Hello,

We supply science and building kits to a large toy chain. It sells them under its own label and reopens our price every spring. For next season it wants a tracked loader with working water hydraulics. A child of eight or older builds it, fills it from the tap and works the boom, stick and bucket by hand. Plan on 60,000 kits a year.

The loader must scoop 30 g off the table and tip it over the edge of a tray 60 mm high. The arm must stay where it is left when the child lets go. The upper part turns round without end, and a full bucket must not tip the loader, whichever way it faces. We want to sell other arms later, so the arm must come off and go back on by hand.

Built, with its bucket on the table, it has to stand in a shelf bay 340 mm long, 130 mm wide and 200 mm high. For postage the pieces may weigh 400 g at most. Keep it to 120 pieces, or children give up. There can be no tools, glue or batteries. It should look like a real machine, with a cab and rails.

It will be used wet. Children will lean on the controls, so allow 30 N on any of them, also with the arm held fast. Lost water must be easy to top up without taking anything apart. It has to pass EN 71 and ASTM F963.

The boxed kit may cost us 8 dollars ex works, moulds included over three years.

We build in our own toy factory, which has moulding, printing, welding, painting and packing lines and a toolroom. Around us are the usual suppliers of wire goods, turned parts, springs, screws, rubber, tubing, sheet metal and cartons.

Regards,
Purchasing, kits

## Design

**What the water has to lift**

I start with the arm, because it sets the forces. Tipping over a 60 mm tray needs a high boom, and scooping off the table needs the same boom to come right down. I put the boom's pivot 81 mm above the table, make the boom 68.5 mm from pin to pin and the stick 72 mm, and let the boom swing 49.5°. Fully down, the teeth lie on the table with the bucket 5° nose-down. Fully up, with the bucket's floor tipped 56° down, the teeth are 74 mm high.

I estimate boom and stick with their cylinders at 20 g each and the bucket at 28 g. At full reach, with 30 g in the bucket, the moment about the boom's pivot is 0.29×165 + 0.27×160 + 0.2×103 + 0.2×34 = 118 N mm. The lift cylinder works there on an arm of 20.7 mm, so it pushes 5.7 N.

**One circuit for each movement**

A hand pump with a tank and valves would be closer to a real loader. It needs sliding seals in every valve, and a child has to learn two actions for one movement. I give each movement a closed circuit instead: a lever, a master cylinder, a hose and a slave cylinder.

All six bores are 10 mm, or 78.5 mm². A smaller master would ease the hand, but the hand doesn't need it. The handle is 33.3 mm from the lever's pivot and the crank 15.5 mm, a gain of 2.15. With about 0.9 N of drag from each seal and 3 N for the detent, the handle takes (5.7 + 1.8)/2.15 + 3 = 6.5 N. With the boom right down, the lift cylinder's arm shrinks to 17.4 mm and it pushes about 6.6 N, but the crank's arm shrinks to 12 mm, so the hand feels no more. Equal bores also let masters and slaves share barrels, caps and pistons, which suits the price.

The lift cylinder pushes. Stick and bucket are raised by pulling, and suction can give at most 0.095×78.5 = 7.5 N. The stick carries about 60 N mm on a horn of 19 mm, which is 3.2 N. Add 2.6 N for a seal breaking away and it still works. The bucket's pin sits 10.8 mm from its hinge, and 18.5 mm of stroke turns the bucket 117.5°. A link between rod and bucket would even out the force but adds pieces. At full curl the direct drive has an arm of 6.0 mm, so it needs about 13.6/6.0 = 2.3 N. Fully tipped, the arm is 5.3 mm, so at most 2.6 N; with 2.6 N more for the seal, suction can still supply it.

Each lever has stops of its own, so that its master gives just what the slave takes: 18.2 mm for the boom, 8 for the stick and 18.5 for the bucket. Without them a lever could go on pulling after the arm had stopped, and draw air. An acetal leaf clicks into teeth at the lever's foot every 6°. I estimate its hold at 0.1 N m; the loaded boom asks (5.7 − 1.8)×15.5 = 60 N mm.

**A child's 30 N**

The worst case is the bucket lever right back with the arm held. The rod then passes only 7.1 mm from the lever's pivot. Less the detent, (30 − 3)×33.3/7.1 = 127 N, which is 16 bar. The barrels are translucent blue polycarbonate, so that the child sees the piston move. Their wall is 1.25 mm and their floor 1.2 mm, thinning to 1.05 mm at its rim. That rim is the weak section: 0.75×1.6×5²/1.05² = 27 MPa, against about 60 at yield. But the bore's corner there is sharp and polycarbonate is notch-sensitive, so it isn't shown to hold: the corner needs a radius, which the model lacks. The hoses are soft polyurethane, because the softener in PVC would craze the barrels.

At a lever's stop the same hand pushes a finger under the hub against two upright blocks. At the steepest stops the finger is only 5.2 mm below the pivot, so the two blocks share 30×33.3/5.2 = 192 N. The blocks, the lever shaft and the masters' trunnions all sit in one cradle of six walls, so the crank's force stays in one piece. The stresses in finger and blocks, and in the 2.6 mm crank pin under the 127 N, are still to be worked out.

**A platform that turns without end**

Hoses across the turning joint would wind up. I put levers, masters and arm all on the platform, and nothing crosses. A drum 42 mm across rests on a ring on the chassis, a 20 mm spigot centres it, and an acetal retainer snapped into the spigot keeps it from lifting. The levers and their housing go at the tail, where they balance the arm.

The belts are 22 mm wide and 87 mm apart, so the machine tips about a line 54.5 mm from the middle. With the arm out sideways, load, bucket, stick and boom make 30×136 + 28×131 + 20×74 + 20×5 = 9,300 g mm. The other 267 g make 267×54.5 = 14,600 g mm against them, even without counting the platform's heavy tail.

The belts are soft TPE, moulded 0.9 mm short between centres and stretched on. Their pitch then becomes 5.79 mm, the same as the wheels'. Separate road rollers, carrier rollers and springs would cost many small pieces, so they are moulded on the frames. As they don't turn, the road rollers stand 0.7 mm clear of the belt.

**Fifty-five shapes to mould**

At 60,000 a year everything but seals and hoses is injection moulded. Most of it is ABS with walls near 1.5 mm, which keeps the mass down. Pins, pistons, retainer and leaves are acetal, which slides on ABS and doesn't rust as plain steel pins would. Repeated pieces share a mould: one lever, one wheel, and one pin that serves as axle and as the horn's pin.

Moulding asks for draft: 1° on outer walls, 0.7° on ribs, and 3° where steel shuts on steel. The cylinder bore has none, since the seal runs in it; a polished slide forms it. The piston is separate from its rod and drawn along its axis, so that no parting line crosses the seal's seat. Boom and stick are split lengthwise, because a one-piece boom could not close over the cylinders' trunnions. Pieces hold by pegs with crush ribs and by snaps. The tower under the arm has four hooks with 45° barbs, so that it pulls off; I estimate 40 N.

I buy O-rings of 7 x 1.6 mm in soft NBR, greased, and hose of 4 x 2.5 mm cut to 185, 305 and 185 mm. The hose pushes over two barbs. The slack for the arm's travel lies past the second of two clips.

**Building and filling**

The deck goes through the chassis top and is locked by the retainer; then come the chassis bottom and the tracks. The cradle takes leaves, masters and levers, the shaft goes through, and the housing shuts them in. Floor and cab follow. The arm is built round its three cylinders and snapped on. Each slave gets its hose while loose and is pumped in a cup of water until no air comes. The full hoses then go on the masters' upright nipples, where a circuit is also topped up later.

**Check against the brief**

- 30 g off the table, over a 60 mm tray: met by calculation, 74 mm under the teeth.
- Arm stays put: to be tested; it rests on the detent estimate.
- Endless turning: met with the arm lifted, missed with it right down, as the boom's hose then hangs below the top of the tracks. It has to be led higher, or purchasing asked whether lifting first will do.
- Full bucket doesn't tip it: met on estimated masses.
- Arm off by hand: to be tested. The hoses must come off the masters too, so the circuits need refilling. With the bucket held down, 30 N on the boom's lever pries at the tower with (30 − 3)×33.3/12×17.4 = 1,300 N mm; whether the 40 N hooks hold then must be calculated.
- Shelf bay: met with the arm straight ahead, at most about 315 mm long in any pose with the bucket on the table, 115 wide and about 160 high over the hose loop.
- 400 g: met, about 335 g estimated.
- 120 pieces: met, 101 with the hoses, and about 110 with the collars and plugs asked for below.
- No glue or batteries: met. No tools: to be tested, as every press fit has to go in by hand.
- Cab and rails: met.
- 30 N on a control: missed. At 16 bar a hose is pushed off its barb with 1.6×8.55 = 14 N, and there is no clamp or relief valve. The water would squirt up at a child leaning over the levers, so before release each hose end needs a collar that goes on and off by hand, tested at 16 bar, and the hose a wall rated for it. How the collar catches on the barrel has to be worked out, as a ring that grips only the soft hose can turn and slip off with it; so does its way in between the levers and the cab. If the child holds the tracks, 30 N acts 67 mm above the ring and pulls about 96 N on the retainer's hooks, which is still to be tested.
- Topping up: missed. Only the hose's end comes off its nipple, but that is still taking something apart, and a child has to manage that with wet hands. Water is lost slowly through the hose walls, so it will be needed. Before release each circuit needs a filling port with a plug that turns out by hand and holds 16 bar. Its place has to be worked out, as it must open into the water ahead of the piston, where nipple and trunnions leave little of the barrel free; so do the plug's thread and seal, for which a wall of 1.25 mm is too thin. The model doesn't yet have these ports and plugs, or the hose collars.
- Used wet: nothing in it rusts. The hose must be specified as polyether, since polyester polyurethane breaks down in water.
- EN 71 and ASTM F963: to be tested.
- 8 dollars: not costed. Moulds for 55 shapes over 180,000 kits, pieces, bought parts and packing have to be priced. Shared moulds, equal cylinders, moulded-on rollers and assembly by the child serve it.

One weakness remains in use: 6.5 N on a handle rolls or tips a machine that weighs 3.3 N, so the other hand has to hold the platform. Purchasing has yet to say if that is acceptable.

design.py (build123d, millimetres) builds the pieces and their assembly, and ends with product, the parts list, where each made piece names the folder of its shop programs. Its other words: bodies: what moves as one, the first standing still; joins: how the copies of a body hold; joints: a tree, each at 0 in the pose drawn; stops: copies that meet at the end of a range; loops: pins that close a linkage; couples: gears, screws, belts and cables; cables: drawn only; order: each copy with the way it comes from, and how far; show: about six seconds of the product at work; bends: pressed aside as the other moves; carries: the load of its use; yearly: how many are made in a year; spec: the ratings, loads, sizes and flows of such a product; drives: what moves each axis; tools: tool points with their payload. Part 1 of 3:

FILE: design.py
"""Water-hydraulic tracked loader kit: three hand levers work boom, stick and bucket through three closed water circuits."""
from functools import cache
from math import atan2, cos, degrees, dist, pi, radians, sin, sqrt, tan

from build123d import *


# ---- Moulding and fits
WALL, RIB = 1.5, 1.2
DRAFT, RIB_DRAFT, SHUT_OFF = 1.0, 0.7, 3
COVE, RIB_COVE = WALL / 2, 0.5  # inside radii: between walls, and at the roots of ribs and posts
TIGHT, PLAY = 0.1, 0.3  # on the diameter: a knurl's ribs over their hole and its core under it; running
CREST = 0.15  # width of a knurl's rib, as a share of its hole
BARB, HOOK_WIDE = 0.5, 5.4
SNAP_GAP = 0.15  # room past the short barbs of pistons, rods and barrels
HOOK_GAP = 0.25  # room past a long hook's barb, more than both mouldings scatter
LEAD = 0.3  # lead-in chamfer
GATE_FLAT = 0.4  # keeps a gate mark off a running face
GATE_POCKET = (5, 1.3, 0.6)  # takes the gate mark of a piece that stands over it: long, wide, deep
GATE_WELL = (1.8, 0.5)  # takes the gate mark on a pin's end, in the floor of its socket: across, deep
PEG, PEG_LENGTH, POST, BOSS, SLOT_PLAY = 3, 3.2, 3.7, 5.4, 0.4
SMALL_PEG, SMALL_LENGTH, SMALL_BOSS, RAIL_PEG, HANDLE_PEG = 2, 3, 4.4, 2.5, 3.5
PIN, PIN_LENGTH = 4, 23.6
PIN_KNURL, ARM_PIN_LENGTH, ARM_PIN_BORE = 3, 26.4, 1.5
PIN_HEAD = (1.4, 0.9)  # wider than its pin, thick; the heads lie on the left
BOOM_PIN, CROSS_PIN, BUCKET_PIN_SIZE = (25, 2.4), (18.5, 2.8), (53, 5)  # under the head: long, knurled
BORE, PIN_SEAT, HEAD_SEAT = PIN + PLAY, PIN + TIGHT, PIN + PIN_HEAD[0] + PLAY

# ---- Tracks, seen from the side: origin midway between the axles, z outward from the belt's middle
TRACK_Y, AXLE_X, AXLE_Z = 43.5, 69.5, 19.5
WHEEL_R, WHEEL_HALF, WHEEL_HUB, SPOKES = 16, 9.7, 7.2, 6
WHEEL_TEETH, TOOTH = 18, (2, 7, 1.1)  # along the rim, across, high
BELT_HALF, BELT_THICK = 11, 1.2
BELT_X = AXLE_X - 0.45  # moulded short, so that its stretch tensions it
CLEATS, CLEAT, BELT_SLOT = 66, (2.6, 1, 2.3), (2.6, 8)  # foot, tip, high; along, across
FRAME_DEPTH, PLATE_THICK, PLATE_D = 12, 2, 24
BULKHEAD_X, FRAME_LOW, FRAME_TOP, SHOULDER_TOP = 48, -12.5, 8, 13
FRAME_HALF = [(BULKHEAD_X, FRAME_LOW), (58, -10, 14), (AXLE_X - 3, -11.5), (AXLE_X - 3, 11.5), (58, 10, 14), (BULKHEAD_X, SHOULDER_TOP), (39, SHOULDER_TOP, 4), (35, FRAME_TOP)]
FRAME_POSTS = [(-41, 5), (-10, -3), (10, -3), (41, 5)]
ROLLERS, ROLLER_D = [(x, -11.2) for x in (-34, -11.3, 11.3, 34)], 8.2  # they don't turn, so they stand clear of the belt
CARRIER_XS, CARRIER_Y, CARRIER_D, CARRIER_DEPTH = (-32, 24), 12.5, 6.4, 9.4
HATCH_XS, HATCH = (-22.5, 23), (13.5, 11)
FRAME_STRIPS = [(-46, -33, 3.3, 4.9), (-12, 7, 1.7, 3.3), (-6, 7, -4, -2.4), (10.5, 12, -5, 4), (32, 45, 3.7, 5.3), (-38, -34.5, -5.5, -2), (35, 38.5, -5.5, -2)]
IDLER_X, IDLER_BOLTS = -71, [(x, y) for x in (-68, -53) for y in (-7.2, 7.2)]
SPRING_X, SPRING_COILS, SPRING_PITCH, SPRING_D = -64.5, 6, 2.5, 8
DISC_RIBS = 18

# ---- Chassis: origin on the slew axis, in the seam
SEAM_Z, CHASSIS_UP, CHASSIS_DOWN = 16.5, 12.5, 12
CHASSIS_Y = TRACK_Y - FRAME_DEPTH
CHASSIS_QUARTER = [(27, 17), (36, 27.5), (46.5, 28), (46.5, CHASSIS_Y)]
CHASSIS_ROOM = [(25.5, 17.6), (35, 28.7), (35, CHASSIS_Y - WALL)]
CHASSIS_POSTS = [(x, y) for x in (-18, 18) for y in (-22, 22)]
TRACK_PEG_X, TRACK_PEG_Z = 26, 5.5
DRUM_D, RING_HIGH = 42, 2
SPIGOT_D, COLLAR_HIGH, END_PLAY = 20, 6, 0.25
RETAINER_D, RETAINER_THICK, RETAINER_HOOK_THICK, RETAINER_HOOK_WIDE = 26, 3.2, 2.1, 10
WEB_X, WEB_HIGH = 4, 12  # two webs in the spigot that the retainer catches on

# ---- Platform: origin on the slew axis, in the deck's top
DECK_Z, DECK_RIM, DECK_FRONT, DECK_GROW = 50, 4.5, 43, 1.4
DECK_NOTCH = (40, -15.5, 12.6)
DRUM_LOW = SEAM_Z + CHASSIS_UP + RING_HIGH - DECK_Z
SPIGOT_LOW = DRUM_LOW - COLLAR_HIGH - END_PLAY
FRONT_RIB_YS, TAIL_RIB_YS = (-11.5, -6.4, -2, 2.4, 7.5), (-17, -12.2, -6, 0, 6, 12.2, 17)
TAIL_CROSS_X = -45  # the rib across the deck's tail
BEAM_Y, BEAM_WIDE, CROSS_BEAM_X = 14.85, 2.8, 29.8  # under the deck, beside the tower's hooks
FLOOR_THICK = 1
TAIL_X, TAIL_R, CORNER_R, HOUSING_HALF, HOUSING_FRONT = -88, 116, 6.5, 43.7, -16.8
HOUSING_HIGH, HUMP_HIGH, LEDGE_HIGH, EDGE_R = 24.5, 27.5, 18.2, 2.2
TROUGH_HALF, TROUGH_FRONT, TROUGH_DRAFT = 35, -57, 5
ARCH_R, GROOVE_R, ARCH_HALF, SLOT_HALF, BAY_HALF = 14.6, 12.3, 10, 4.6, 8.3
LEVER_SLOT = [(-20, 17), (15.9, 17), (15, -0.2), (-12.6, -0.2)]  # from the levers' pivot
SLOT_RAMP, LOW_SLOT_RAMP = [(-12.8, 2.4), (-20, 7.6)], [(-12.8, 0.6), (-20, 4.8)]  # its rear end; the middle lever leans further back
VENT_X, VENTS, VENT_PITCH, VENT_Z = -47, 9, 3, 18
SIDE_TRIM = [(-76, 0), (-19.5, 0), (-19.5, 14), (-42, 14), (-45.5, 8.6), (-63, 8.6), (-69, 22), (-76, 22)]
SIDE_TRIM_PANEL = [(-74, 1.3), (-51.5, 1.3), (-51.5, 7), (-64.2, 7), (-67.4, 14.3), (-74, 14.3)]
SIDE_TRIM_LABEL = [(-21, 1.3), (-21, 12.6), (-41.2, 12.6), (-44.3, 7.4), (-26.5, 7.4), (-22.5, 1.3)]
LOUVRE_ZS = (1.9, 3.8, 5.7)
REAR_TRIM_HALF = [(35.6, 0), (35.6, 6), (30.4, 13.2), (16.3, 13.2), (12.8, 9)]
TAIL_LAMP = [(16, 2.6), (31.5, 2.6), (31.5, 6.5), (28, 10.4), (16, 10.4)]
SIDE_TRIM_PARTING, REAR_TRIM_PARTING = 0.3, 0.4  # from their backs; each is gated there, in the middle of its lower edge
SIDE_TRIM_PEGS, REAR_TRIM_PEGS = [(-72.4, 5), (-32, 10)], [(-11, 4.5), (11, 4.5)]
HOUSING_PEGS = [(x, y) for x in (-73.5, -24) for y in (-38.3, 38.3)]
HOUSING_HOOK_XS, HOUSING_HOOK_Z = (-68, -38.5), 9  # they catch in windows behind the side trims
CRADLE_PEGS = [(x, y) for x in (-72, -30) for y in (-12.2, 12.2)]
CRADLE_HALF_BASE = [(-18.7, 34.8), (-80.2, 34.8), (-82, 29)]
CRADLE_WALL = [(-79.6, 1), (-18.9, 1), (-19.1, 20), (-53.6, 20), (-54.2, 15.5), (-62.5, 15.5), (-65, 19.6, 3), (-73.4, 19.6, 3.8), (-79.4, 12)]  # its tail backs the rearmost stop
SADDLE_PAD, SADDLE_THICK = [(-27, 1), *CRADLE_WALL[1:3], (-26.7, 20)], 3.4  # on the middle walls, whose lever pushes hardest
FLOOR_PEGS = [(10, -36), (10, 36)]
RAIL_D = 2.4
HAND_RAIL_X, HAND_RAIL_Y, HAND_RAIL_SPAN, HAND_RAIL_HIGH = -47, 39.7, 30, 6.8
FRONT_RAIL_X, FRONT_RAIL_Y, FRONT_RAIL_SPAN, FRONT_RAIL_HIGH, FRONT_RUNG = 36.3, -30.7, 22.6, 20, 8.5
STEP_Y = (-43, -16.6)
STEP_TOP, STEP_MID, STEP_LOW, TREAD = 25, 8.6, 5, 0.6
STEP_PROFILE = [(-16.6, FLOOR_THICK), (-16.2, STEP_TOP), (-10.5, STEP_TOP), (-5.2, 18), (-5, STEP_MID, COVE), (1.4, STEP_MID), (1.5, STEP_LOW, COVE), (32.9, STEP_LOW), (33, FLOOR_THICK)]
STEP_ROOM = [(-15.1, 0), (-14.7, STEP_TOP - WALL), (-11.2, STEP_TOP - WALL), (-6.7, 17.5), (-6.5, STEP_MID - WALL), (-0.1, STEP_MID - WALL), (0, STEP_LOW - WALL), (31.4, STEP_LOW - WALL), (31.5, 0)]
STEP_PEGS = [(x, y) for x in (-13.6, 25) for y in (-36, -24)]
TREADS, STUD_PITCH = [(3, 17.5), (19, 31.5)], 2.8
LADDER_Y, LADDER_FEET = -40.2, [(-13.7, STEP_TOP), (-2, STEP_MID), (15.3, STEP_LOW + TREAD)]
LADDER_TOP, LADDER_BOW, LADDER_MID_TOP = 39.5, (5, 25), 31
LADDER_RUNGS = [(-13.7, -2, 28), (-2, 7.2, 22.3), (-2, 12.4, 14)]

# ---- Cab
CAB_RIGHT, CAB_LEFT, CAB_SIDE = 14.5, 42.5, 3
CAB_Y, CAB_HALF = (CAB_RIGHT + CAB_LEFT) / 2, (CAB_LEFT - CAB_RIGHT - CAB_SIDE) / 2
CAB_EAVE = [(35, 52.5), (19, 54), (4.5, 53.6), (-9.5, 50.8), (-14, 49)]
CAB_OUTLINE = [(-16, FLOOR_THICK), (42.5, FLOOR_THICK), (42.3, 18, 40), (39.7, 38, 40), *CAB_EAVE, (-16, 25)]
CAB_WINDOWS_RIGHT = [[(-10.5, 29, 1.5), (20, 17, 4), (36.5, 17, 1.5), (35.3, 37.5, 30), (31.8, 49.2, 1.5), (18, 50.7), (4, 50.2), (-8.8, 47.5, 1.5)]]
CAB_WINDOWS_LEFT = [[(-10.3, 28, 1.2), (0.7, 23, 1.2), (1, 49.5, 1.2), (-8.7, 47.5, 1.2)], [(5, 21, 1.5), (17, 12, 6), (38, 7.5, 1.5), (35.3, 37.5, 30), (31.8, 49.2, 1.5), (18, 50.7), (5, 50.2, 1.5)]]
CAB_PEG_XS, ROOF_PEGS = (-6, 34), [(0, 52.7), (22, 53.7)]
ROOF_TOP = [(-13.95, 50.2), (-12.3, 55, 3), (-2, 58, 40), (12, 59.4, 60), (24, 58.5, 40), (35, 55.6)]
ROOF_ROOM = [(-12.6, 47), (-11.1, 53.7), (-1.7, 56.5), (12, 57.8), (23.8, 57), (37, 53.5), (37, 47)]
SKYLIGHT_X, SKYLIGHT_HALF, HEADER = 15, 9.8, (33.6, 50.6)
SKYLIGHT_UNDERSIDE = [(SKYLIGHT_X, 57.7), (23.8, 57, 40), (HEADER[0] - 1.8, 54.6), (HEADER[0] - 1.5, HEADER[1])]
BEACON = (30.5, 56.2, 5)  # on the cab's front: place, diameter
GUARD_X, GUARD_HIGH, GUARD_PEG_ZS = 40.3, 18, (4, 16)
GRAB_FOOT, GRAB_HEAD, GRAB_HIGH = (40.2, 9), (36.7, 41), 3
CAB_FLOOR_PEGS = [(-7, CAB_Y), (24, CAB_Y)]
SEAT_Z, SEAT_BOX, SEAT_PEGS = 13, (-2, 18), [(5, 0), (12, 0)]
SEAT_SIDE = [(-0.5, SEAT_Z), (17.2, SEAT_Z), (17.1, 17, 1.5), (3.2, 17, 1), (-1.2, 42.6, 1.2), (-4.4, 42.6, 1.2)]
SEAT_FRONT = [(8.6, SEAT_Z), (8, 31, 6), (6.3, 36), (5.4, 42.7, 3.5)]
CONTROLS_X, CONTROLS_Y, CONTROLS_HIGH = 33, 2.4, 22

# ---- Cylinders: origin on the trunnion, z toward the rod, y along the stubs
BARREL_D, CYLINDER_BORE = 12.5, 10  # the bore is polished and has no draft, as the ring runs in it
BARREL_END, BARREL_FLOOR, BARREL_MOUTH = -2.8, -1.6, 27.5
MOUTH_D, MOUTH_LEAD = 11, 1.4  # a 20 degree lead-in that is wider than the fitted ring
SHOULDER_D, SHOULDER_Y, STUB_Y = 5.1, 8.1, 10.3
NIPPLE_TIP, NIPPLE_D, NIPPLE_BARB, NIPPLE_LENGTH, PORT_D = 2.4, 3, 3.3, 6, 1  # for hose 4 x 2.5: the tip enters freely, the shank stretches it 20% and the barbs 32%
NIPPLE_COLLAR, NIPPLE_BARB_ZS = (4.1, 0.6), (2, 3.8)  # the hose stops on the collar
LUG_Z, LUG_WIDE, LUG_LONG, LUG_HIGH = 21.9, 3.6, 2.4, 0.45
CAP_D, CAP_PLATE, CAP_SKIRT, CAP_NOTCH = 15.1, 1.3, 7, 3
CAP_RIB, CAP_RIB_HIGH = 1.2, 1.3
TONGUE_HALF, TONGUE_SLIT = 3.1, 1.9  # the slits let the tongues spring
PISTON_D, FLANGE, RING_SEAT, RING_GROOVE, PISTON_NOSE = 9.7, 1.2, 7.35, 2, 0.9
RING_BORE, RING_CORD = 7, 1.6  # O-ring 7 x 1.6, 50 Shore A in silicone grease: squeezed 15% as it sits, it drags about 0.9 N and breaks away at 2.6
TANG_WIDE, TANG_THICK, TANG_CATCH = 2.6, 1.9, 7  # the piston's snap in its rod
PISTON_IN = BARREL_FLOOR + PISTON_NOSE + FLANGE + RING_GROOVE  # the rod's foot, pushed right in
STROKE = BARREL_MOUTH - FLANGE - PISTON_IN
ROD_HIGH, ROD_WIDE, ROD_FLUTE = 5, 4, (2.2, 1)  # the master rod's flutes: wide, deep
ROD_END_HIGH, ROD_END_WIDE, ROD_END_BACK = 7.4, 6.6, 7.2
PRONG_NECK, PRONG_CATCH, PRONG_TIP, PRONG_SLIT = 4.1, 2.4, 3.8, (2, 3.6)  # the rod's forked tip, from the rod end's back
GUIDE_END, GUIDE_STUB, GUIDE_SPAN = 37.9, 35.3, 20  # the lift rod's stubbed guide
SLAVE_SHORT, STICK_SHORT = 44.8, 40.9  # trunnion to pin, pushed right in: each piston comes home at one end of its joint's range
HOSE_D = 4

# ---- Levers, in the platform's frame
LEVER_PITCH = 24.5
LEVER_YS = (-LEVER_PITCH, LEVER_PITCH, 0)  # boom, stick, bucket
LEVER_AT, MASTER_AT = (-69, 15), (-23.7, 20)
LEVER_ANGLES, LEVER_FORWARD = (42, 6, 12), 42.5  # forward of upright; where a master's piston would be home
LEVER_STOPS = [(42, -30), (13, -18), (23, -60)]  # each master gives just the 18.2, 8 and 18.5 mm that its slave takes
FINGER_ANGLE, FINGER_R, FINGER_D, STOP_THICK = 261, 8.2, 3, 3  # a finger under the lever's hub swings between two blocks of the cradle
CRANK, CRANK_PIN, LEVER_HUB, LEVER_HUB_HALF, SHAFT_LENGTH = 15.5, 2.6, 7, 8.1, 83
LEVER_HALF, LEVER_TOP, CRANK_BOSS = 4.3, 30.5, 4.5
FORK_HALF, CRANK_HEAD = ROD_WIDE / 2 + 0.35, (1.2, 0.6)
CRANK_SEAT = CRANK_BOSS - CRANK_HEAD[1]
LEVER_STEM = [(-5.4, 4), (4.6, 4), (4.2, 14), (2, 24), (1.7, LEVER_TOP), (-3.9, LEVER_TOP), (-5.4, 25.5)]
STEM_RECESS = [(-4.3, 8), (-4.3, 25), (0.9, 24), (2.3, 19), (-3.2, 19), (-3.2, 8)]
LEVER_FORK = [(9, -3.6), (-3.4, -3.4, 3), (-3.4, 19.6, 1), (0, 20.4), (9, 24.5)]
DETENT_TIP, DETENT_ROOT, DETENT_PITCH, DETENT_ARC = 10.5, 10.1, 6, (204, 324)
COG_ROOT, COG_PITCH, COGS = 9.1, 24, 3  # the coarse teeth behind the stem
HANDLE_LONG, HANDLE_D, HANDLE_X = 18, 5.6, -1.1
LEAF_THICK, LEAF_WIDE, LEAF_Z, LEAF_SEATS = 1.6, 8, 2.6, [(-82, -80), (-49, -45)]
LEAF_PEGS, LEAF_NOSE = [(-47, -2.2), (-47, 2.2)], [(-1.1, 1.4), (1.1, 1.4), (0, 2.9, 0.35)]

# ---- Arm, seen from the side (x forward, y up); z runs to the right from its middle plane
ARM_Y = -2
BOOM_AT, STICK_AT, BUCKET_AT = (25, 81), (81, 120.5), (152, 131)
# Right down, the teeth lie on the floor with the bucket 5 degrees off flat, and it rolls back 12 degrees above level.
BOOM_RANGE, STICK_RANGE, BUCKET_RANGE = (-49.5, 0), (-5.8, 18.5), (-24.5, 93)
TOWER_HALF, TOWER_TOP, TOWER_SILL, BOOM_PIN_SEAT = 14, 40.5, 31.5, 13
TOWER_SILL_HIGH = 3
TOWER_PROFILE = [(-12.2, FLOOR_THICK), (-12.15, 2.2), (7, TOWER_TOP), (29.3, TOWER_TOP), (36.6, FLOOR_THICK)]
TOWER_ROOM = [(-10.7, 0), (-10.65, 1.9), (7.9, TOWER_TOP - WALL), (45, TOWER_TOP - WALL), (45, 0)]
TOWER_PANELS = [[(8.6, 37.3, 1), (27.2, 37.3, 1), (29.7, 24, 1), (2, 24, 1)], [(0, 20, 1), (30.4, 20, 1), (32, 11, 1), (-4.4, 11, 1)]]
TOWER_PEGS = [(-9, -10.9), (-9, 10.9), (33.3, -8.5), (33.3, 8.5)]
TOWER_HOOK_XS, TOWER_HOOK_ROOT, TOWER_HOOK_THICK = (6.6, 25), 6.3, 1.2  # cut from its walls, behind the step and the cab
ANCHOR_AT, ANCHOR_D = (35.5, 61.5), 8.6
CLEVIS = (3.8, 7)  # inner and outer face of the lugs beside a rod end
BOOM_HALF, BOOM_BEVEL, EAR_D, EAR_HALF = 10.5, 1, 9.4, 12
BOOM_HEAD = (STICK_AT[0] - BOOM_AT[0], STICK_AT[1] - BOOM_AT[1])
LIFT_EAR, STICK_EAR = (56.5, 24), (11, 22)
BOOM_OUTLINE = [(-7.5, 7.2, 7), (-7.5, -7.5, 7), (1, -7.5, 6), (11, -3.7), (28, 4.4, 25), (50, 22), (60.5, 31, 4), (63, 42, 5), (57, 46.2, 5), (41, 43.2, 12), (16, 16.8), (4.4, 7.9)]
BOOM_EARS = [[(48, 21.5), (54.5, 19.9), (60.3, 26.5), (59, 31)], [(6.6, 20.6), (8.5, 10), (22, 22), (13, 26.1)]]
BOOM_UNDERSIDE = [(23, -4), (19.5, 3.5), (28.6, 12.6), (52, 30.8), (56.5, 32.4), (66, 30), (66, 10)]
BOOM_CHANNEL = [(4, 13.7), (13.8, 11.4), (37.9, 34.7), (41.4, 46), (4, 32)]
BOOM_RIB = [(8, 7.7), (13.5, 11.8), (37.5, 35), (40.3, 41.8), (41.6, 41.2), (38.7, 34.1), (14.5, 10.6), (8.9, 6.5)]
BOOM_POSTS = [(11.5, 6.6), (35.5, 25.5), (46.5, 36.5)]
BOOM_PANEL = [(12.5, 0.5, 1), (27.5, 7.5, 10), (43, 19.8, 1), (38.5, 30.5, 1), (30, 27.2, 1), (10.5, 8.5, 1)]
BOOM_RIVETS = [(13.6, 3), (12.6, 8), (40.3, 20.6), (37.3, 27.8)]
STICK_HALF, HORN_HALF, NOSE_HALF = 15.5, 13, 20.5
STICK_NOSE = (BUCKET_AT[0] - STICK_AT[0], BUCKET_AT[1] - STICK_AT[1])
HORN_PIN, HORN_D, BUCKET_EAR = (-11, 15.5), 10.6, (16.6, 10.5)
STICK_OUTLINE = [(-6, 3.5), (-5.5, -3.5), (-1, -6.5), (9.5, -9.5), (56, -4), (56, 11), (17, 11.3), (-0.7, 10)]
STICK_ROOM = [(-4.4, 2.9), (-4.1, -2.7), (-0.4, -5.1), (9.6, -8), (53, -2.8), (56.5, -0.8), (56.5, 9.5), (17, 9.8), (0.1, 8.5)]  # it runs on into the nose
HORN_OUTLINE = [(-13.4, 10.9), (-6.5, 5.2), (-3, 5.2), (-3, 6), (25, 6), (25, 11), (19.5, 14, 8), (0, 17.8, 20), (-10, 20.6)]
NOSE_OUTLINE = [(52.5, -3.4), (72, 0.8), (75.5, 0.9), (74.8, 11.6), (52.5, 11.6)]  # curled, the bucket's rod lugs land on its top; dumped, the bucket's back on its chin
KNUCKLE_D = 7.6
STICK_FORK = [(-20, -14), (15.9, -14), (14.4, -3), (8.4, 8.5), (-2.9, 9.4), (-4.1, 7.4), (-20, 9.75)]  # its heel stops on the boom's back
STICK_STOP = [(5.3, -6.7), (5.9, -3), (7.6, -3.2), (8, -7), (16, -7), (16, -8.4), (9.5, -9.2), (5.3, -8)]  # lowered, it lands on the boom's front
STICK_CHANNEL = [(-5, 6), (50, 6), (50, 25), (-5, 25)]
HORN_ROOM = [(-2.5, 7), (13, 7), (13, 13.6), (-0.4, 16.3, 40), (-6, 17.9), (-6, 9.2)]
STICK_ROOMS = [(STICK_FORK, BOOM_HALF + 0.25), (STICK_CHANNEL, 9.4), (HORN_ROOM, HORN_HALF - WALL)]
ROD_END_GAPS, ROD_END_GAP = [[(-20, 7), (-4, 7), (-4, 25), (-20, 25)], [(49, 8), (66, 8), (66, 6), (95, 6), (95, 25), (49, 25)]], ROD_END_WIDE / 2 + 0.4
STICK_POSTS = [(22, -1.7), (38, -3.1), (62, 1.7)]
STICK_PANEL = [(-3.2, 2.8, 1), (0.8, 7.8, 1), (49.5, 8.8, 1), (49.5, -2.4, 1), (9.8, -7.2, 1), (-2.6, -3, 1)]
STICK_RIVETS = [(-0.8, 2.8), (14.5, 6.2), (47, 6.5), (24, -3)]
HORN_PANEL = [(-10.6, 18.3, 1), (7, 14.6, 1), (7, 12.1), (-0.8, 11.4), (-4.6, 8.6, 1), (-10, 13.4, 2)]
HORN_RIVETS = [(-8.7, 16), (4.6, 13.5), (-4.3, 10.8)]
STICK_HOLE = (45, -0.8)
NOSE_PANEL, NOSE_VENTS = (55, 70, 4.4, 10), (55.5, 5, 2.6)
NOSE_RIVETS = [(x, y) for x in (56.6, 66) for y in (5.8, 8.6)]
BUCKET_HALF, BUCKET_MOUTH = 53.6, 48
BUCKET_PIN = (5.5, 9.3)
BUCKET_EDGE = [(44, -27.7), (41.6, -21.5), (40.3, -7.5), (40.3, -0.5), (41.8, 19.9)]
BUCKET_OUTLINE = [BUCKET_EDGE[-1], (7.2, 12.8, 15), (7.2, -6.2, 14), (11.4, -12.2, 3), *BUCKET_EDGE[:-1]]
BUCKET_ROOM = [(53, 20.6), (8.8, 11.5, 13.4), (8.8, -5.7, 12.4), (12.5, -10.9, 1.5), (53, -30.2)]
BUCKET_FACET, FACET_HALF = [(0, 1.8), (6.5, 1.8), (11.9, 12.6), (0, 12.6)], 13  # a flat behind the rod lugs
SIDE_CUTTER = [*BUCKET_EDGE, (37.3, 18.7), (35.8, -4.5), (37.3, -24.2)]
BUCKET_GUARD = [(31, 17), (41.6, 18.6), (*BUCKET_EDGE[-1], COVE), (56.2, 24.3), (56.2, 26.4), (53, 25.9), (40, 21.1), (31, 18.1)]
BUCKET_RIB = [(18, 13.5), (20.3, 20.5), (34, 25.7), (55.5, 26.2), (41, 20.3), (40, 18.7)]
BUCKET_RIB_ZS = (8.7, 19.8, 30.8, 41.8)
GUARD_GUSSET = [(46.5, 23), (47, 25), (54, 25.9)]  # between the ribs
BUCKET_WINDOW = (-5.2, 1.1)
HINGE_LUG, HINGE_LUG_WIDE = [(-3.8, 3.7, 3.6), (-3.8, -3, 3), (12.2, -11.8), (9, -3.5), (8.2, 4)], 7
HINGE_LUG_CORE = (3.8, 12, -5.5, 2.2)  # the lugs are cored from the bowl
ROD_LUG = [(1.7, 13.1, 3.7), (1.7, 5.5, 3.7), (9, 5.1), (14, 11.5), (20, 15.1)]  # closed eyes for the cross pin
BUCKET_TEETH, TOOTH_PITCH, TOOTH_WIDE = 7, 16.2, 8.4
BUCKET_TOOTH = [(34.6, -22.7), (36, -25.1), (47.6, -30.2), (47.7, -29.2), BUCKET_EDGE[0], (42.6, -26.4)]
WEAR_STRIP = [(15.6, -13.7), (16, -15), (37, -24.9), (37, -23.9)]
LIP_PLATE = [(32.5, -21.7), (32.7, -22.7), (42, -27.2), BUCKET_EDGE[0]]
BUCKET_SLOT_ZS, BUCKET_SLOT_Y = (-47, -33, -17, 17, 33, 47), (-11.8, -10.7)

# ---- Hose clips: place, rise of the hoses, slant of their row, hoses held
CLIP_WIDE, CLIP_WALL = 5, 1.3
CLIPS = [((-14, -9.5, 106.5), 30, 28, 3), ((26, -15, 118), 20, 48, 4)]


# ---- Features
def sketch(plane, *figures, inset=0):
    """Figures joined into one outline: a list of corners (x, y, radius if rounded), or a disc (x, y, diameter)."""
    with BuildSketch(plane) as outline:
        for figure in figures:
            if isinstance(figure, tuple):
                with Locations(figure[:2]):
                    Circle(figure[2] / 2)
                continue
            with BuildSketch():
                Polygon(*[c[:2] for c in figure], align=None)
                for c in figure:
                    if len(c) == 3:
                        fillet(vertices().sort_by_distance(c[:2])[0], c[2])
        if inset:
            offset(amount=-inset, kind=Kind.INTERSECTION)
    return outline.sketch


def box(x0, x1, y0, y1, r=0):
    return [(x, y, r) if r else (x, y) for x, y in ((x0, y0), (x1, y0), (x1, y1), (x0, y1))]


def discs(places, d):
    return [(x, y, d) for x, y in places]


def both(half):
    """An outline from its right half."""
    return [*half, *[(-c[0], *c[1:]) for c in reversed(half)]]


def whole(quarter):
    return both([*[(x, -y) for x, y in reversed(quarter)], *quarter])


def level(z):
    return Plane.XY.offset(z)


def polar(r, angle, centre=(0, 0)):
    return centre[0] + r * cos(radians(angle)), centre[1] + r * sin(radians(angle))


def shifted(a, b):
    return a[0] + b[0], a[1] + b[1]


def pad(outline, depth, draft=DRAFT, mode=Mode.ADD):
    """An extrusion whose sides lean in by the draft as it goes."""
    bodies = []
    for face in outline.faces():
        way = face.normal_at() * (1 if depth > 0 else -1)
        body = Solid.extrude(face, way * abs(depth))
        if draft:
            body = body.draft([f for f in body.faces() if abs(f.normal_at().dot(way)) < 0.01], Plane(face.center(), z_dir=way), draft)
        bodies.append(body)
    add(bodies, mode=mode)


def pocket(outline, depth, draft=DRAFT):
    pad(outline, depth, draft, Mode.SUBTRACT)


def at_height(z):
    """Picks the edges that lie level at that height."""
    return lambda edge: all(abs((edge @ t).Z - z) < 0.001 for t in (0, 0.5, 1))


def roots(z):
    """The edges round all that stands free on the floor at that height."""
    floors = [face for face in faces().filter_by(Plane.XY) if abs(face.center().Z - z) < 0.001]
    return [edge for wire in max(floors, key=lambda face: face.area).inner_wires() for edge in wire.edges()]


def coved(room, mouth, r=COVE):
    """Takes a room out of a piece and leaves its corners round: every edge but those of its mouth, which lies at that height."""
    add([cell.fillet(r, cell.edges().filter_by(at_height(mouth), reverse=True)) for cell in room.solids()], mode=Mode.SUBTRACT)


def hollow(outline, depth, draft=DRAFT, r=COVE):
    """A pocket with round corners."""
    with BuildPart(mode=Mode.PRIVATE) as room:
        pad(outline, depth, draft)
    coved(room.part, outline.faces()[0].center().Z, r)


def slab(outline, depth, parting, draft=DRAFT, mode=Mode.ADD):
    """A profile extruded across the mould's pull; its two flanks lean in from the parting plane."""
    face = outline.face()
    body = Solid.extrude(face, face.normal_at() * depth)
    add(body.draft([f for f in body.faces().filter_by(GeomType.PLANE) if abs(f.normal_at().dot(face.normal_at())) > 0.99], parting, draft), mode=mode)


def turned(profile, planes=(Plane.XY,), mode=Mode.ADD):
    """A profile (radius, height) revolved about the z axis of each plane."""
    body = Solid.revolve(sketch(Plane.XZ, profile).face(), 360, Axis.Z)
    add([body.moved(Location(plane)) for plane in planes], mode=mode)


def spots(plane, places):
    return [plane.shift_origin(plane.from_local_coords(place[:2])) for place in places]


@cache
def knurl(hole, low, high):
    """Four crush ribs for that hole, on a core that slips in it; along z, with a lead-in at the top."""
    r = (hole + TIGHT) / 2
    with BuildPart(mode=Mode.PRIVATE) as ribs:
        pad(sketch(level(low), (0, 0, hole - TIGHT), [polar(r + CREST * hole / 2, a) for a in range(0, 360, 90)]), high - low, 0)
        turned([(0, low), (r, low), (r, high - LEAD - TIGHT), (r - TIGHT - LEAD, high), (0, high)], mode=Mode.INTERSECT)
    return ribs.part.solid()


def pegs(plane, places, hole=PEG, length=PEG_LENGTH, root=0.3):
    """Knurled press pegs for that hole, standing on the plane."""
    add([knurl(hole, -root, length).moved(Location(spot)) for spot in spots(plane, places)])


def hook_blades(places, edge, catch, wide, low):
    """The mould's blades that come up through a plate, from that depth, to form the faces and barbs of its hooks. All four sides lean as shut-offs."""
    z = catch + HOOK_GAP
    lean = (z - low) * tan(radians(SHUT_OFF))
    with BuildPart(mode=Mode.PRIVATE) as blade:
        side = [(edge - 0.1 - lean, low), (edge + BARB + 0.2 + lean, low), (edge + BARB + 0.2, z), (edge - 0.1, z)]
        slab(sketch(side_plane(wide / 2 + lean), side), wide + 2 * lean, level(low), SHUT_OFF)
    return [place * blade.part for place in places]


def hooks(places, edge, catch, wide, low, thick):
    """Snap hooks that stand on z = 0, each beside its window; the barb reaches along x over an edge at the catch's height."""
    z = catch + HOOK_GAP
    root = edge - 0.1 - (z + 0.5) * tan(radians(SHUT_OFF))
    with BuildPart(mode=Mode.PRIVATE) as hook:
        side = [(root - thick - 0.25, -0.5), (root, -0.5), (edge - 0.1, z), (edge + BARB, z), (edge + BARB, z + 0.5), (edge - 0.45, z + 2.6), (edge - thick + 0.1, z + 2.6)]
        slab(sketch(side_plane(wide / 2), side), wide, level(0), RIB_DRAFT)
    add(hook_blades(places, edge, catch, wide, low), mode=Mode.SUBTRACT)
    add([place * hook.part for place in places])


def holes(plane, places, d, depth):
    pocket(sketch(plane, *discs(places, d)), depth, 0)


def bores(z, places, towards=0):
    """Running bores along z, to size at that height and drafted open from there."""
    pocket(sketch(level(z), *discs(places, BORE)), towards - z, -RIB_DRAFT)


def underside(z):
    """The plane at that height, for pegs that point down; its y runs against the piece's."""
    return Plane((0, 0, z), x_dir=(1, 0, 0), z_dir=(0, 0, -1))


def pegs_down(z, places, hole=PEG, length=PEG_LENGTH):
    pegs(underside(z), [(x, -y) for x, y in places], hole, length)


def dowels(places, roof, male, datum=None):
    """Posts from a half shell's wall to its seam: pegs on one half; on the other one round socket, and slots that point at it."""
    pad(sketch(level(0), *discs(places, POST if male else BOSS)), roof + 0.2, -DRAFT)
    x0, y0 = datum = datum or places[0]
    ways = {(x, y): degrees(atan2(y - y0, x - x0)) for x, y in places}
    if male:
        for place, way in ways.items():
            pegs(Plane((*place, 0), x_dir=(*polar(1, way + 90), 0), z_dir=(0, 0, -1)), [(0, 0)])
    else:
        r, grip = PEG / 2, PEG_LENGTH - LEAD
        turned([(0, 0), (r, 0), (r, grip), (r - 0.1, grip + 1), (r - 0.4, roof - 0.5), (0, roof - 0.5)], spots(level(0), places), Mode.SUBTRACT)
        with BuildSketch(mode=Mode.PRIVATE) as slots:
            for place in [place for place in places if place != datum]:
                with Locations(place):
                    SlotOverall(PEG + SLOT_PLAY, PEG, ways[place])
        pocket(slots.sketch, PEG_LENGTH + 0.2, 0)


def bar(path, d=RAIL_D):
    """A round bar along a path."""
    add(Solid.sweep(Face(Wire.make_circle(d / 2, Plane(path @ 0, z_dir=path % 0))), path, is_frenet=False))


def bent(points, radius=0):
    with BuildLine() as line:
        FilletPolyline(*points, radius=radius) if radius else Line(*points)
    return line.wire()


def rivets(z, places):
    pad(sketch(level(z), *discs(places, 1.4)), 0.4, 0)


def side_plane(y):
    """A side view (x, z) at that y; it looks to the right."""
    return Plane.XZ.offset(-y)


# ---- Undercarriage
def frame_room(wall):
    return both([(BULKHEAD_X - wall, FRAME_LOW + wall), (BULKHEAD_X - wall, SHOULDER_TOP - wall), (39 + wall / 2, SHOULDER_TOP - wall, 4 - wall), (35 + wall / 2, FRAME_TOP - wall)])


def track_frame(*bumps):
    """What the inner and outer frames share: a box between two wheel plates, still without the sockets for the axles."""
    ends = [(s * AXLE_X, 0, PLATE_D) for s in (-1, 1)]
    pad(sketch(level(0), both(FRAME_HALF), *ends, *discs(ROLLERS, ROLLER_D), *bumps), FRAME_DEPTH)
    hollow(sketch(level(0), box(BULKHEAD_X, 90, -20, 20), box(-90, -BULKHEAD_X, -20, 20)), FRAME_DEPTH - PLATE_THICK)
    hollow(sketch(level(0), frame_room(WALL), *discs(ROLLERS, ROLLER_D - 2 * WALL)), FRAME_DEPTH - WALL)


def pin_sockets(places):
    """Blind sockets in which a pin bottoms, each with a well for its gate mark."""
    holes(level(0), places, PIN_SEAT, PIN_LENGTH / 2)
    holes(level(PIN_LENGTH / 2), places, *GATE_WELL)


def axle_sockets():
    pin_sockets([(-AXLE_X, 0), (AXLE_X, 0)])


def make_inner_frame():
    with BuildPart() as frame:
        track_frame()
        pad(sketch(level(FRAME_DEPTH), (-AXLE_X, 0, 6.8), (AXLE_X, 0, 6.8)), WALL)
        chamfer(faces().group_by(Axis.Z)[-1].edges(), 0.4)
        axle_sockets()
        dowels(FRAME_POSTS, FRAME_DEPTH - WALL, male=False)
        pegs(level(FRAME_DEPTH), [(x, SEAM_Z - AXLE_Z + z) for x in (-TRACK_PEG_X, TRACK_PEG_X) for z in (-TRACK_PEG_Z, TRACK_PEG_Z)])
    return frame.part


@cache
def outer_frame():
    """The right outer frame without its pegs."""
    face = FRAME_DEPTH
    with BuildPart() as frame:
        track_frame((IDLER_X, 0, PLATE_D - 0.6))
        # carrier rollers on their brackets
        carriers = [(x, CARRIER_Y) for x in CARRIER_XS]
        plate = CARRIER_DEPTH - WALL
        for x, y in carriers:
            pad(sketch(level(plate), [(x - 4.4, FRAME_TOP - 1), (x + 4.4, FRAME_TOP - 1), (x + 3, y), (x - 3, y)], (x, y, CARRIER_D + 0.4)), WALL, 0)
            pad(sketch(level(CARRIER_DEPTH), *[[(x + s * 2.6, FRAME_TOP - 1), (x + s * 3.6, FRAME_TOP - 1), (x + s * 2, y), (x + s, y)] for s in (-1, 1)]), 0.6, 0)
        pad(sketch(level(plate), *discs(carriers, CARRIER_D)), -plate, DRAFT)
        pocket(sketch(level(0), *discs(carriers, CARRIER_D - 2.6)), plate, DRAFT)
        pad(sketch(level(CARRIER_DEPTH), *discs(carriers, 5.6)), 1, 0)
        pad(sketch(level(CARRIER_DEPTH + 1), *discs([polar(1.7, a, c) for c in carriers for a in range(0, 360, 60)], 1)), 0.3, 0)
        # bulkhead ribs, sill, strips and hatches
        edge = BULKHEAD_X - 0.2
        pad(sketch(level(face), box(-edge, -edge + 1.2, FRAME_LOW + 0.5, SHOULDER_TOP - 0.5), box(edge - 1.2, edge, FRAME_LOW + 0.5, SHOULDER_TOP - 0.5), box(-edge, edge, FRAME_LOW + 0.5, FRAME_LOW + 2)), 0.7, 0)
        wide, high = HATCH
        pad(sketch(level(face), *[box(*strip, 0.5) for strip in FRAME_STRIPS], *[box(x - wide / 2, x + wide / 2, -high / 2, high / 2, 1) for x in HATCH_XS]), 0.4, 0)
        pocket(sketch(level(face), *[box(x + k - 0.7, x + k + 0.7, -3.2, 3.2) for x in HATCH_XS for k in (-3.4, 0, 3.4)]), 1, 0)
        pocket(sketch(level(face + 1), *[box(x - 2.5, x + 2.5, s * (high / 2 - 1.1), s * (high / 2 + 0.1)) for x in HATCH_XS for s in (-1, 1)]), -3, 0)
        # road rollers
        pad(sketch(level(face), *discs(ROLLERS, ROLLER_D - 0.6)), 0.9, 0)
        pad(sketch(level(face), *discs(ROLLERS, 4.6)), 2, 0)
        pad(sketch(level(face + 0.9), *discs([polar(3, a, c) for c in ROLLERS for a in range(45, 360, 90)], 1)), 0.4, 0)
        holes(level(face + 2), ROLLERS, 2.4, -2)
        # idler end: hub, four bolts and the tension spring
        pad(sketch(level(face), (IDLER_X, 0, 9.4)), 1.7)
        holes(level(face + 1.7), [(IDLER_X, 0)], 6.4, -0.5)
        pad(sketch(level(face), *discs(IDLER_BOLTS, 3.8)), 0.5, 0)
        pad(sketch(level(face), *[[polar(1.3, a, c) for a in range(0, 360, 60)] for c in IDLER_BOLTS]), 1.5, 0)
        coils = [c for k in range(SPRING_COILS) for x in [SPRING_X + k * SPRING_PITCH] for c in ((2.9, x - 0.75), (SPRING_D / 2, x - 0.45), (SPRING_D / 2, x + 0.45), (2.9, x + 0.75))]
        with BuildPart():
            turned([(0, SPRING_X - 1.4), (2.9, SPRING_X - 1.4), *coils, (2.9, -edge + 0.1), (0, -edge + 0.1)], [Plane((0, 0, face + 2 - SPRING_D / 2), z_dir=(1, 0, 0))])
            split(bisect_by=level(face - 0.1))
        # drive end: the ribbed disc
        hub = (AXLE_X, 0)
        pad(sketch(level(face), (*hub, PLATE_D - 0.7)), 0.9, 0)
        pad(sketch(level(face), (*hub, 8.6)), 1.8, 0)
        holes(level(face + 1.8), [hub], 6.2, -0.5)
        turns = [k * 360 / DISC_RIBS for k in range(DISC_RIBS)]
        pad(sketch(level(face + 0.9), *[[polar(6.2, a - 4, hub), polar(11.2, a - 2.3, hub), polar(11.2, a + 2.3, hub), polar(6.2, a + 4, hub)] for a in turns], *discs([polar(10, a + 180 / DISC_RIBS, hub) for a in turns], 1.2)), 0.4, 0)
        axle_sockets()
    return frame.part


def frame_pegs():
    """An outer frame faces its inner frame, so the round socket meets its last peg."""
    dowels(FRAME_POSTS, FRAME_DEPTH - WALL, male=True, datum=FRAME_POSTS[-1])


def make_outer_frame_right():
    with BuildPart() as frame:
        add(outer_frame())
        frame_pegs()
    return frame.part


def make_outer_frame_left():
    with BuildPart() as frame:
        add(outer_frame())
        mirror(about=Plane.YZ, mode=Mode.REPLACE)
        frame_pegs()
    return frame.part


def make_wheel():
    along, across, high = TOOTH
    turns = [k * 360 / WHEEL_TEETH for k in range(WHEEL_TEETH)]
    with BuildPart() as wheel:
        pad(sketch(level(0), (0, 0, 2 * WHEEL_R)), WHEEL_HALF)
        foot, tip = degrees(along / 2 / WHEEL_R), degrees(along / 3 / WHEEL_R)
        pad(sketch(level(0), *[[polar(WHEEL_R - 0.5, a - foot), polar(WHEEL_R + high, a - tip), polar(WHEEL_R + high, a + tip), polar(WHEEL_R - 0.5, a + foot)] for a in turns]), across / 2)
        # six bays between rim, hub and spokes; the spokes end under the rim's edge
        rim, spoke_top = 2 * WHEEL_R - 2.7, WHEEL_HALF - 1.5
        spokes = [[polar(3, a - 12), polar(WHEEL_R - 1, a - 2.4), polar(WHEEL_R - 1, a + 2.4), polar(3, a + 12)] for a in range(0, 360, 360 // SPOKES)]
        with BuildPart(mode=Mode.PRIVATE) as bays:
            pad(sketch(level(WHEEL_HALF), (0, 0, rim)), WALL / 2 - WHEEL_HALF)
            pocket(sketch(level(0), (0, 0, WHEEL_HUB), *spokes), WHEEL_HALF, RIB_DRAFT)
        coved(bays.part, WHEEL_HALF)
        hub = WHEEL_HUB / 2 - 0.15
        turned([(hub, spoke_top), (rim / 2 + 0.03, spoke_top), (rim / 2 + 0.06, WHEEL_HALF), (hub - 0.03, WHEEL_HALF)], mode=Mode.SUBTRACT)
        bores(0, [(0, 0)], WHEEL_HALF)
        mirror(about=Plane.XY)
    return wheel.part


def belt_place(share):
    """The plane on the belt's inside at that share of its length: x along it, y outward."""
    r = WHEEL_R + BELT_THICK / 2
    run, turn = 2 * BELT_X, pi * r
    way, s = divmod(share * 2 * (run + turn), run + turn)
    angle = 90 - degrees(max(s - run, 0) / r)
    x, y = polar(WHEEL_R, angle, (min(s, run) - BELT_X, 0))
    return Rot(0, 0, 180 * way) * Location((x, y, 0), angle - 90)


def make_belt():
    foot, tip, high = CLEAT
    with BuildPart() as belt:
        with BuildSketch():
            SlotCenterToCenter(2 * BELT_X, 2 * (WHEEL_R + BELT_THICK))
            with Locations(*[belt_place((k + 0.5) / CLEATS) for k in range(CLEATS)]):
                Polygon((-foot / 2, 0.5), (foot / 2, 0.5), (foot / 2, BELT_THICK + 0.6), (tip / 2, BELT_THICK + high), (-tip / 2, BELT_THICK + high), (-foot / 2, BELT_THICK + 0.6), align=None)
            SlotCenterToCenter(2 * BELT_X, 2 * WHEEL_R, mode=Mode.SUBTRACT)
        extrude(amount=BELT_HALF, both=True)
        with Locations(*[belt_place(k / CLEATS) for k in range(CLEATS)]):
            Box(BELT_SLOT[0], 4, BELT_SLOT[1], mode=Mode.SUBTRACT)
    return belt.part


def pin(length, d=PIN, ribs=None, turn=0):
    """A pin with its middle on the origin; ribs: from where to where each half is knurled."""
    r, end = d / 2, length / 2
    turned([(0, 0), (r, 0), (r, end - LEAD), (r - LEAD, end), (0, end)])
    if ribs:
        if ribs[1] == end:
            split(bisect_by=level(ribs[0]), keep=Keep.BOTTOM)
        add(knurl(d + TIGHT, *ribs).rotate(Axis.Z, turn))
    mirror(about=Plane.XY)


def make_pin():
    with BuildPart() as part:
        pin(PIN_LENGTH, PIN, (PIN_LENGTH / 2 - PIN_KNURL, PIN_LENGTH / 2))
    return part.part


def headed_pin(length, knurled, d=PIN, head=PIN_HEAD):
    """Origin under its head, which stops it. It is knurled only there, so that its ribs enter no hole but their own."""
    r, (wider, thick) = d / 2, head
    rim = r + wider / 2
    turned([(0, -thick), (rim - LEAD, -thick), (rim, LEAD - thick), (rim, 0), (r, 0), (r, length - LEAD), (r - LEAD, length), (0, length)])
    add(knurl(d + TIGHT, -LEAD, knurled))


def make_cross_pin():
    with BuildPart() as part:
        headed_pin(*CROSS_PIN)
    return part.part


def make_bucket_pin():
    with BuildPart() as part:
        headed_pin(*BUCKET_PIN_SIZE)
    return part.part


def make_boom_pin():
    with BuildPart() as part:
        headed_pin(*BOOM_PIN)
        pocket(sketch(level(BOOM_PIN[0]), (0, 0, ARM_PIN_BORE)), -4, RIB_DRAFT)
    return part.part


def make_arm_pin():
    """The elbow's pin: each knurled end bottoms in a blind socket of its own stick half."""
    with BuildPart() as part:
        pin(ARM_PIN_LENGTH, PIN, (BOOM_HALF + 0.2, ARM_PIN_LENGTH / 2), 45)
        split(bisect_by=side_plane(PIN / 2 - LEAD))  # a flat for the gate, between two ribs
        for s in (-1, 1):
            pocket(sketch(level(s * ARM_PIN_LENGTH / 2), (0, 0, ARM_PIN_BORE)), -s * 6, RIB_DRAFT)
    return part.part

def chassis_half(depth, male):
    pad(sketch(level(0), whole(CHASSIS_QUARTER)), depth, RIB_DRAFT)
    hollow(sketch(level(0), whole(CHASSIS_ROOM)), depth - WALL, RIB_DRAFT)
    dowels(CHASSIS_POSTS, depth - WALL, male, CHASSIS_POSTS[1 if male else 0])  # the bottom is turned over, so its second peg meets the round socket
    fillet(roots(depth - WALL), RIB_COVE)
    xs = (-TRACK_PEG_X, TRACK_PEG_X)
    pad(sketch(level(depth - 1), *[box(x - 3, x + 3, s * (CHASSIS_Y - 3.5), s * (CHASSIS_Y - 1)) for x in xs for s in (-1, 1)]), 2.5 - depth, RIB_DRAFT)
    for y in (CHASSIS_Y, 4 - CHASSIS_Y):
        holes(side_plane(y), [(x, TRACK_PEG_Z) for x in xs], PEG, 4)


def make_chassis_bottom():
    with BuildPart() as chassis:
        chassis_half(CHASSIS_DOWN, male=True)
    return chassis.part


def make_chassis_top():
    top, r = CHASSIS_UP + RING_HIGH, (SPIGOT_D + PLAY) / 2
    with BuildPart() as chassis:
        chassis_half(CHASSIS_UP, male=False)
        turned([(DRUM_D / 2 - 2, CHASSIS_UP - 0.5), (DRUM_D / 2, CHASSIS_UP - 0.5), (DRUM_D / 2 - 0.1, top), (DRUM_D / 2 - 1.9, top)])
        turned([(0, top - COLLAR_HIGH), (r + WALL, top - COLLAR_HIGH), (r + WALL + 0.1, CHASSIS_UP - 0.5), (r + WALL, top - 0.5), (0, top - 0.5)])
        fillet([e for z in (CHASSIS_UP - WALL, CHASSIS_UP) for e in edges().filter_by(GeomType.CIRCLE).filter_by(at_height(z)) if e.radius > r], RIB_COVE)
        pad(sketch(level(top - COLLAR_HIGH), (0, 0, 2 * r)), COLLAR_HIGH, -RIB_DRAFT, Mode.SUBTRACT)
        turned([(0, -0.5), (3, -0.5), (3, 0.8, 0.7), (0, 1.4)], spots(level(CHASSIS_UP), [(x, y) for x in (-31, 31) for y in (-27, 27)]))
    return chassis.part


RETAINER_HOOKS = [Rot(0, 0, 0), Rot(0, 0, 180)], WEB_X, WEB_HIGH, RETAINER_HOOK_WIDE, -RETAINER_THICK


def make_retainer():
    """A disc under the chassis collar; two lugs centre it in the deck's spigot, and two hooks snap over the webs there."""
    with BuildPart() as retainer:
        pad(sketch(level(0), (0, 0, RETAINER_D)), -RETAINER_THICK)
        pad(sketch(level(0), *[box(-WALL, WALL, s * (RETAINER_HOOK_WIDE / 2 + 1.2), s * (SPIGOT_D / 2 - WALL - PLAY)) for s in (-1, 1)]), WALL)
        hooks(*RETAINER_HOOKS, RETAINER_HOOK_THICK)
    return retainer.part


# ---- Platform
def plan(z, grow, front):
    """The platform from above: a bowed tail with round corners, and straight sides."""
    half, tail = HOUSING_HALF + grow, TAIL_X - grow
    corner = tail + (TAIL_R + grow) - sqrt((TAIL_R + grow) ** 2 - half ** 2)
    with BuildSketch(level(z)) as outline:
        with BuildLine():
            Polyline((corner, -half), (front, -half), (front, half), (corner, half))
            ThreePointArc((corner, half), (tail, 0), (corner, -half))
        make_face()
        fillet(vertices().group_by(Axis.X)[0], CORNER_R + grow)
    return outline.sketch


TOWER_SOCKETS = [(x, y + ARM_Y) for x, y in TOWER_PEGS]
CAB_SOCKETS = [(x, y) for x in CAB_PEG_XS for y in (CAB_RIGHT, CAB_LEFT)]
FRONT_RAIL_SOCKETS = [(FRONT_RAIL_X, FRONT_RAIL_Y + s * FRONT_RAIL_SPAN / 2) for s in (-1, 1)]
HAND_RAIL_SOCKETS = [(HAND_RAIL_X + k * HAND_RAIL_SPAN / 2, s * HAND_RAIL_Y) for k in (-1, 1) for s in (-1, 1)]


HOUSING_EDGE = HOUSING_HALF - WALL - HOUSING_HOOK_Z * sin(radians(DRAFT))  # the inside of its wall, where the hooks catch
HOUSING_WINDOWS = [box(x - HOOK_WIDE / 2 - 0.2, x + HOOK_WIDE / 2 + 0.2, HOUSING_HOOK_Z, HOUSING_HOOK_Z + HOOK_GAP + 3) for x in HOUSING_HOOK_XS]
HOUSING_HOOKS = [Pos(x, 0, 0) * Rot(0, 0, turn) for x in HOUSING_HOOK_XS for turn in (-90, 90)], HOUSING_EDGE, HOUSING_HOOK_Z, HOOK_WIDE, -WALL - COVE


def tower_slots(beyond=0):
    """The openings that the tower's hooks go through, with that much room outside their arms."""
    return [box(x - HOOK_WIDE / 2 - 0.2, x + HOOK_WIDE / 2 + 0.2, ARM_Y + s * (TOWER_HALF - 2.4), ARM_Y + s * (TOWER_HALF + beyond)) for x in TOWER_HOOK_XS for s in (-1, 1)]


def spigot_room():
    """The spigot is cored from above, round two webs for the retainer's hooks."""
    with BuildPart() as room:
        pad(sketch(level(SPIGOT_LOW), (0, 0, SPIGOT_D - 2 * WALL)), 1 - SPIGOT_LOW, -RIB_DRAFT)
        pocket(sketch(level(SPIGOT_LOW), *[box(s * (WEB_X - 0.15), s * (WEB_X + WALL + 0.15), -SPIGOT_D, SPIGOT_D) for s in (-1, 1)]), WEB_HIGH, RIB_DRAFT)
    return room.part


def make_deck():
    notch_x, right, left = DECK_NOTCH
    sockets = [*HOUSING_PEGS, *CRADLE_PEGS, *FLOOR_PEGS, *TOWER_SOCKETS, *STEP_PEGS, *CAB_FLOOR_PEGS]
    with BuildPart() as deck:
        pad(plan(-DECK_RIM, DECK_GROW, DECK_FRONT), DECK_RIM)
        pocket(sketch(level(0), box(notch_x, 50, right, left)), -DECK_RIM, DRAFT)
        # lamps on the front edge
        pad(sketch(level(-DECK_RIM), *[box(DECK_FRONT - 1, DECK_FRONT + 0.5, y + k - 0.8, y + k + 0.8) for y in (-30, CAB_Y) for k in (-2.7, 0, 2.7)]), DECK_RIM - 0.8)
        # stiffening ribs
        r, drum = WALL / 2, DRUM_D / 2 - 0.7
        tail_ribs = [box(TAIL_X - 0.6 + y ** 2 / (2 * TAIL_R), -sqrt(drum ** 2 - (abs(y) + r) ** 2), y - r, y + r) for y in TAIL_RIB_YS]
        front_ribs = [box(sqrt(drum ** 2 - (abs(y) + r) ** 2), notch_x - 1, y - r, y + r) for y in FRONT_RIB_YS]
        beams = [box(0, notch_x - 1, ARM_Y + s * BEAM_Y, ARM_Y + s * (BEAM_Y + BEAM_WIDE)) for s in (-1, 1)] + [box(CROSS_BEAM_X - r, CROSS_BEAM_X + r, ARM_Y - BEAM_Y - 1, ARM_Y + BEAM_Y + 1)]
        beams += [box(TAIL_CROSS_X, 0, s * (TAIL_RIB_YS[-1] - r), s * (TAIL_RIB_YS[-1] - r + BEAM_WIDE)) for s in (-1, 1)]  # the outer tail ribs widen toward the drum
        # the drum carries the weight, the spigot centres it
        with BuildPart() as column:
            foot = DRUM_D / 2 - 0.1
            turned([(0, DRUM_LOW), (foot, DRUM_LOW), (foot + (-DRUM_LOW - 1) * tan(radians(RIB_DRAFT)), -1), (0, -1)], [Plane.XY.rotated((0, 0, 180))])
        with BuildPart(mode=Mode.PRIVATE) as cells:
            pad(plan(-DECK_RIM, DECK_GROW - WALL, DECK_FRONT - WALL), DECK_RIM - WALL)
            pocket(sketch(level(0), box(notch_x - WALL, 50, right - WALL, left + WALL)), -DECK_RIM, DRAFT)
            pocket(sketch(level(-1), *tail_ribs, *front_ribs, *beams, box(TAIL_CROSS_X - RIB / 2, TAIL_CROSS_X + RIB / 2, -HOUSING_HALF - 0.5, HOUSING_HALF + 0.5)), 1 - DECK_RIM, RIB_DRAFT)
            add(column.part, mode=Mode.SUBTRACT)
        coved(cells.part, -DECK_RIM, RIB_COVE)
        hollow(sketch(level(DRUM_LOW), (0, 0, DRUM_D - 2.8)), -DRUM_LOW - WALL, RIB_DRAFT)
        pad(sketch(level(SPIGOT_LOW), (0, 0, SPIGOT_D)), -SPIGOT_LOW - 1, -RIB_DRAFT)
        fillet([e for e in edges().filter_by(at_height(-WALL)) if dist((0, 0), tuple(e @ 0.5)[:2]) < SPIGOT_D / 2 + 1], COVE)
        chamfer(edges().group_by(Axis.Z)[0], LEAD)
        add(spigot_room(), mode=Mode.SUBTRACT)
        pad(sketch(level(-1), *discs([*sockets, *FRONT_RAIL_SOCKETS], BOSS), *discs(CAB_SOCKETS, SMALL_BOSS)), 1.3 - DECK_RIM, RIB_DRAFT)
        pocket(sketch(level(0), *discs(sockets, PEG), *discs(CAB_SOCKETS, SMALL_PEG), *discs(FRONT_RAIL_SOCKETS, RAIL_PEG)), -DECK_RIM, 0)
        # slots for the tower's hooks, and hooks for the housing
        pocket(sketch(level(0), *tower_slots()), -WALL, 0)
        hooks(*HOUSING_HOOKS, WALL)
        # pockets under the three trims for their gate marks
        long, wide, deep = GATE_POCKET
        x, y = (SIDE_TRIM[0][0] + SIDE_TRIM[1][0]) / 2, HOUSING_HALF + SIDE_TRIM_PARTING
        with BuildSketch(mode=Mode.PRIVATE) as marks:
            with Locations((x, -y), (x, y), Location((TAIL_X - REAR_TRIM_PARTING + 0.1, 0), 90)):
                SlotOverall(long, wide)
        pocket(marks.sketch, -deep, SHUT_OFF)
    return deck.part


def make_floor_plate():
    notch_x, right, left = DECK_NOTCH
    half, front = HOUSING_HALF + DECK_GROW - 0.3, DECK_FRONT - 0.3
    with BuildPart() as plate:
        pad(sketch(level(0), [(HOUSING_FRONT + 0.25, -half), (front, -half), (front, right), (notch_x, right), (notch_x, left), (front, left), (front, half), (HOUSING_FRONT + 0.25, half)]), FLOOR_THICK, 0)
        pocket(sketch(level(0), *discs([*TOWER_SOCKETS, *STEP_PEGS, *CAB_FLOOR_PEGS], PEG + 0.5), *discs(CAB_SOCKETS, SMALL_PEG + 0.5), *discs(FRONT_RAIL_SOCKETS, RAIL_PEG + 0.5), *tower_slots(BARB + 0.2)), FLOOR_THICK, 0)
        pocket(sketch(level(0), box(HOUSING_FRONT, HOUSING_FRONT + 0.25 + GATE_FLAT, -3, 3)), FLOOR_THICK, 0)  # room for the housing's gate mark
        pocket(sketch(level(0), box(GUARD_X - 1.1, GUARD_X + 1.1, CAB_Y - 2, CAB_Y + 2, 0.8)), FLOOR_THICK, 0)  # and for the cab guard's
        pegs_down(0, FLOOR_PEGS)
    return plate.part
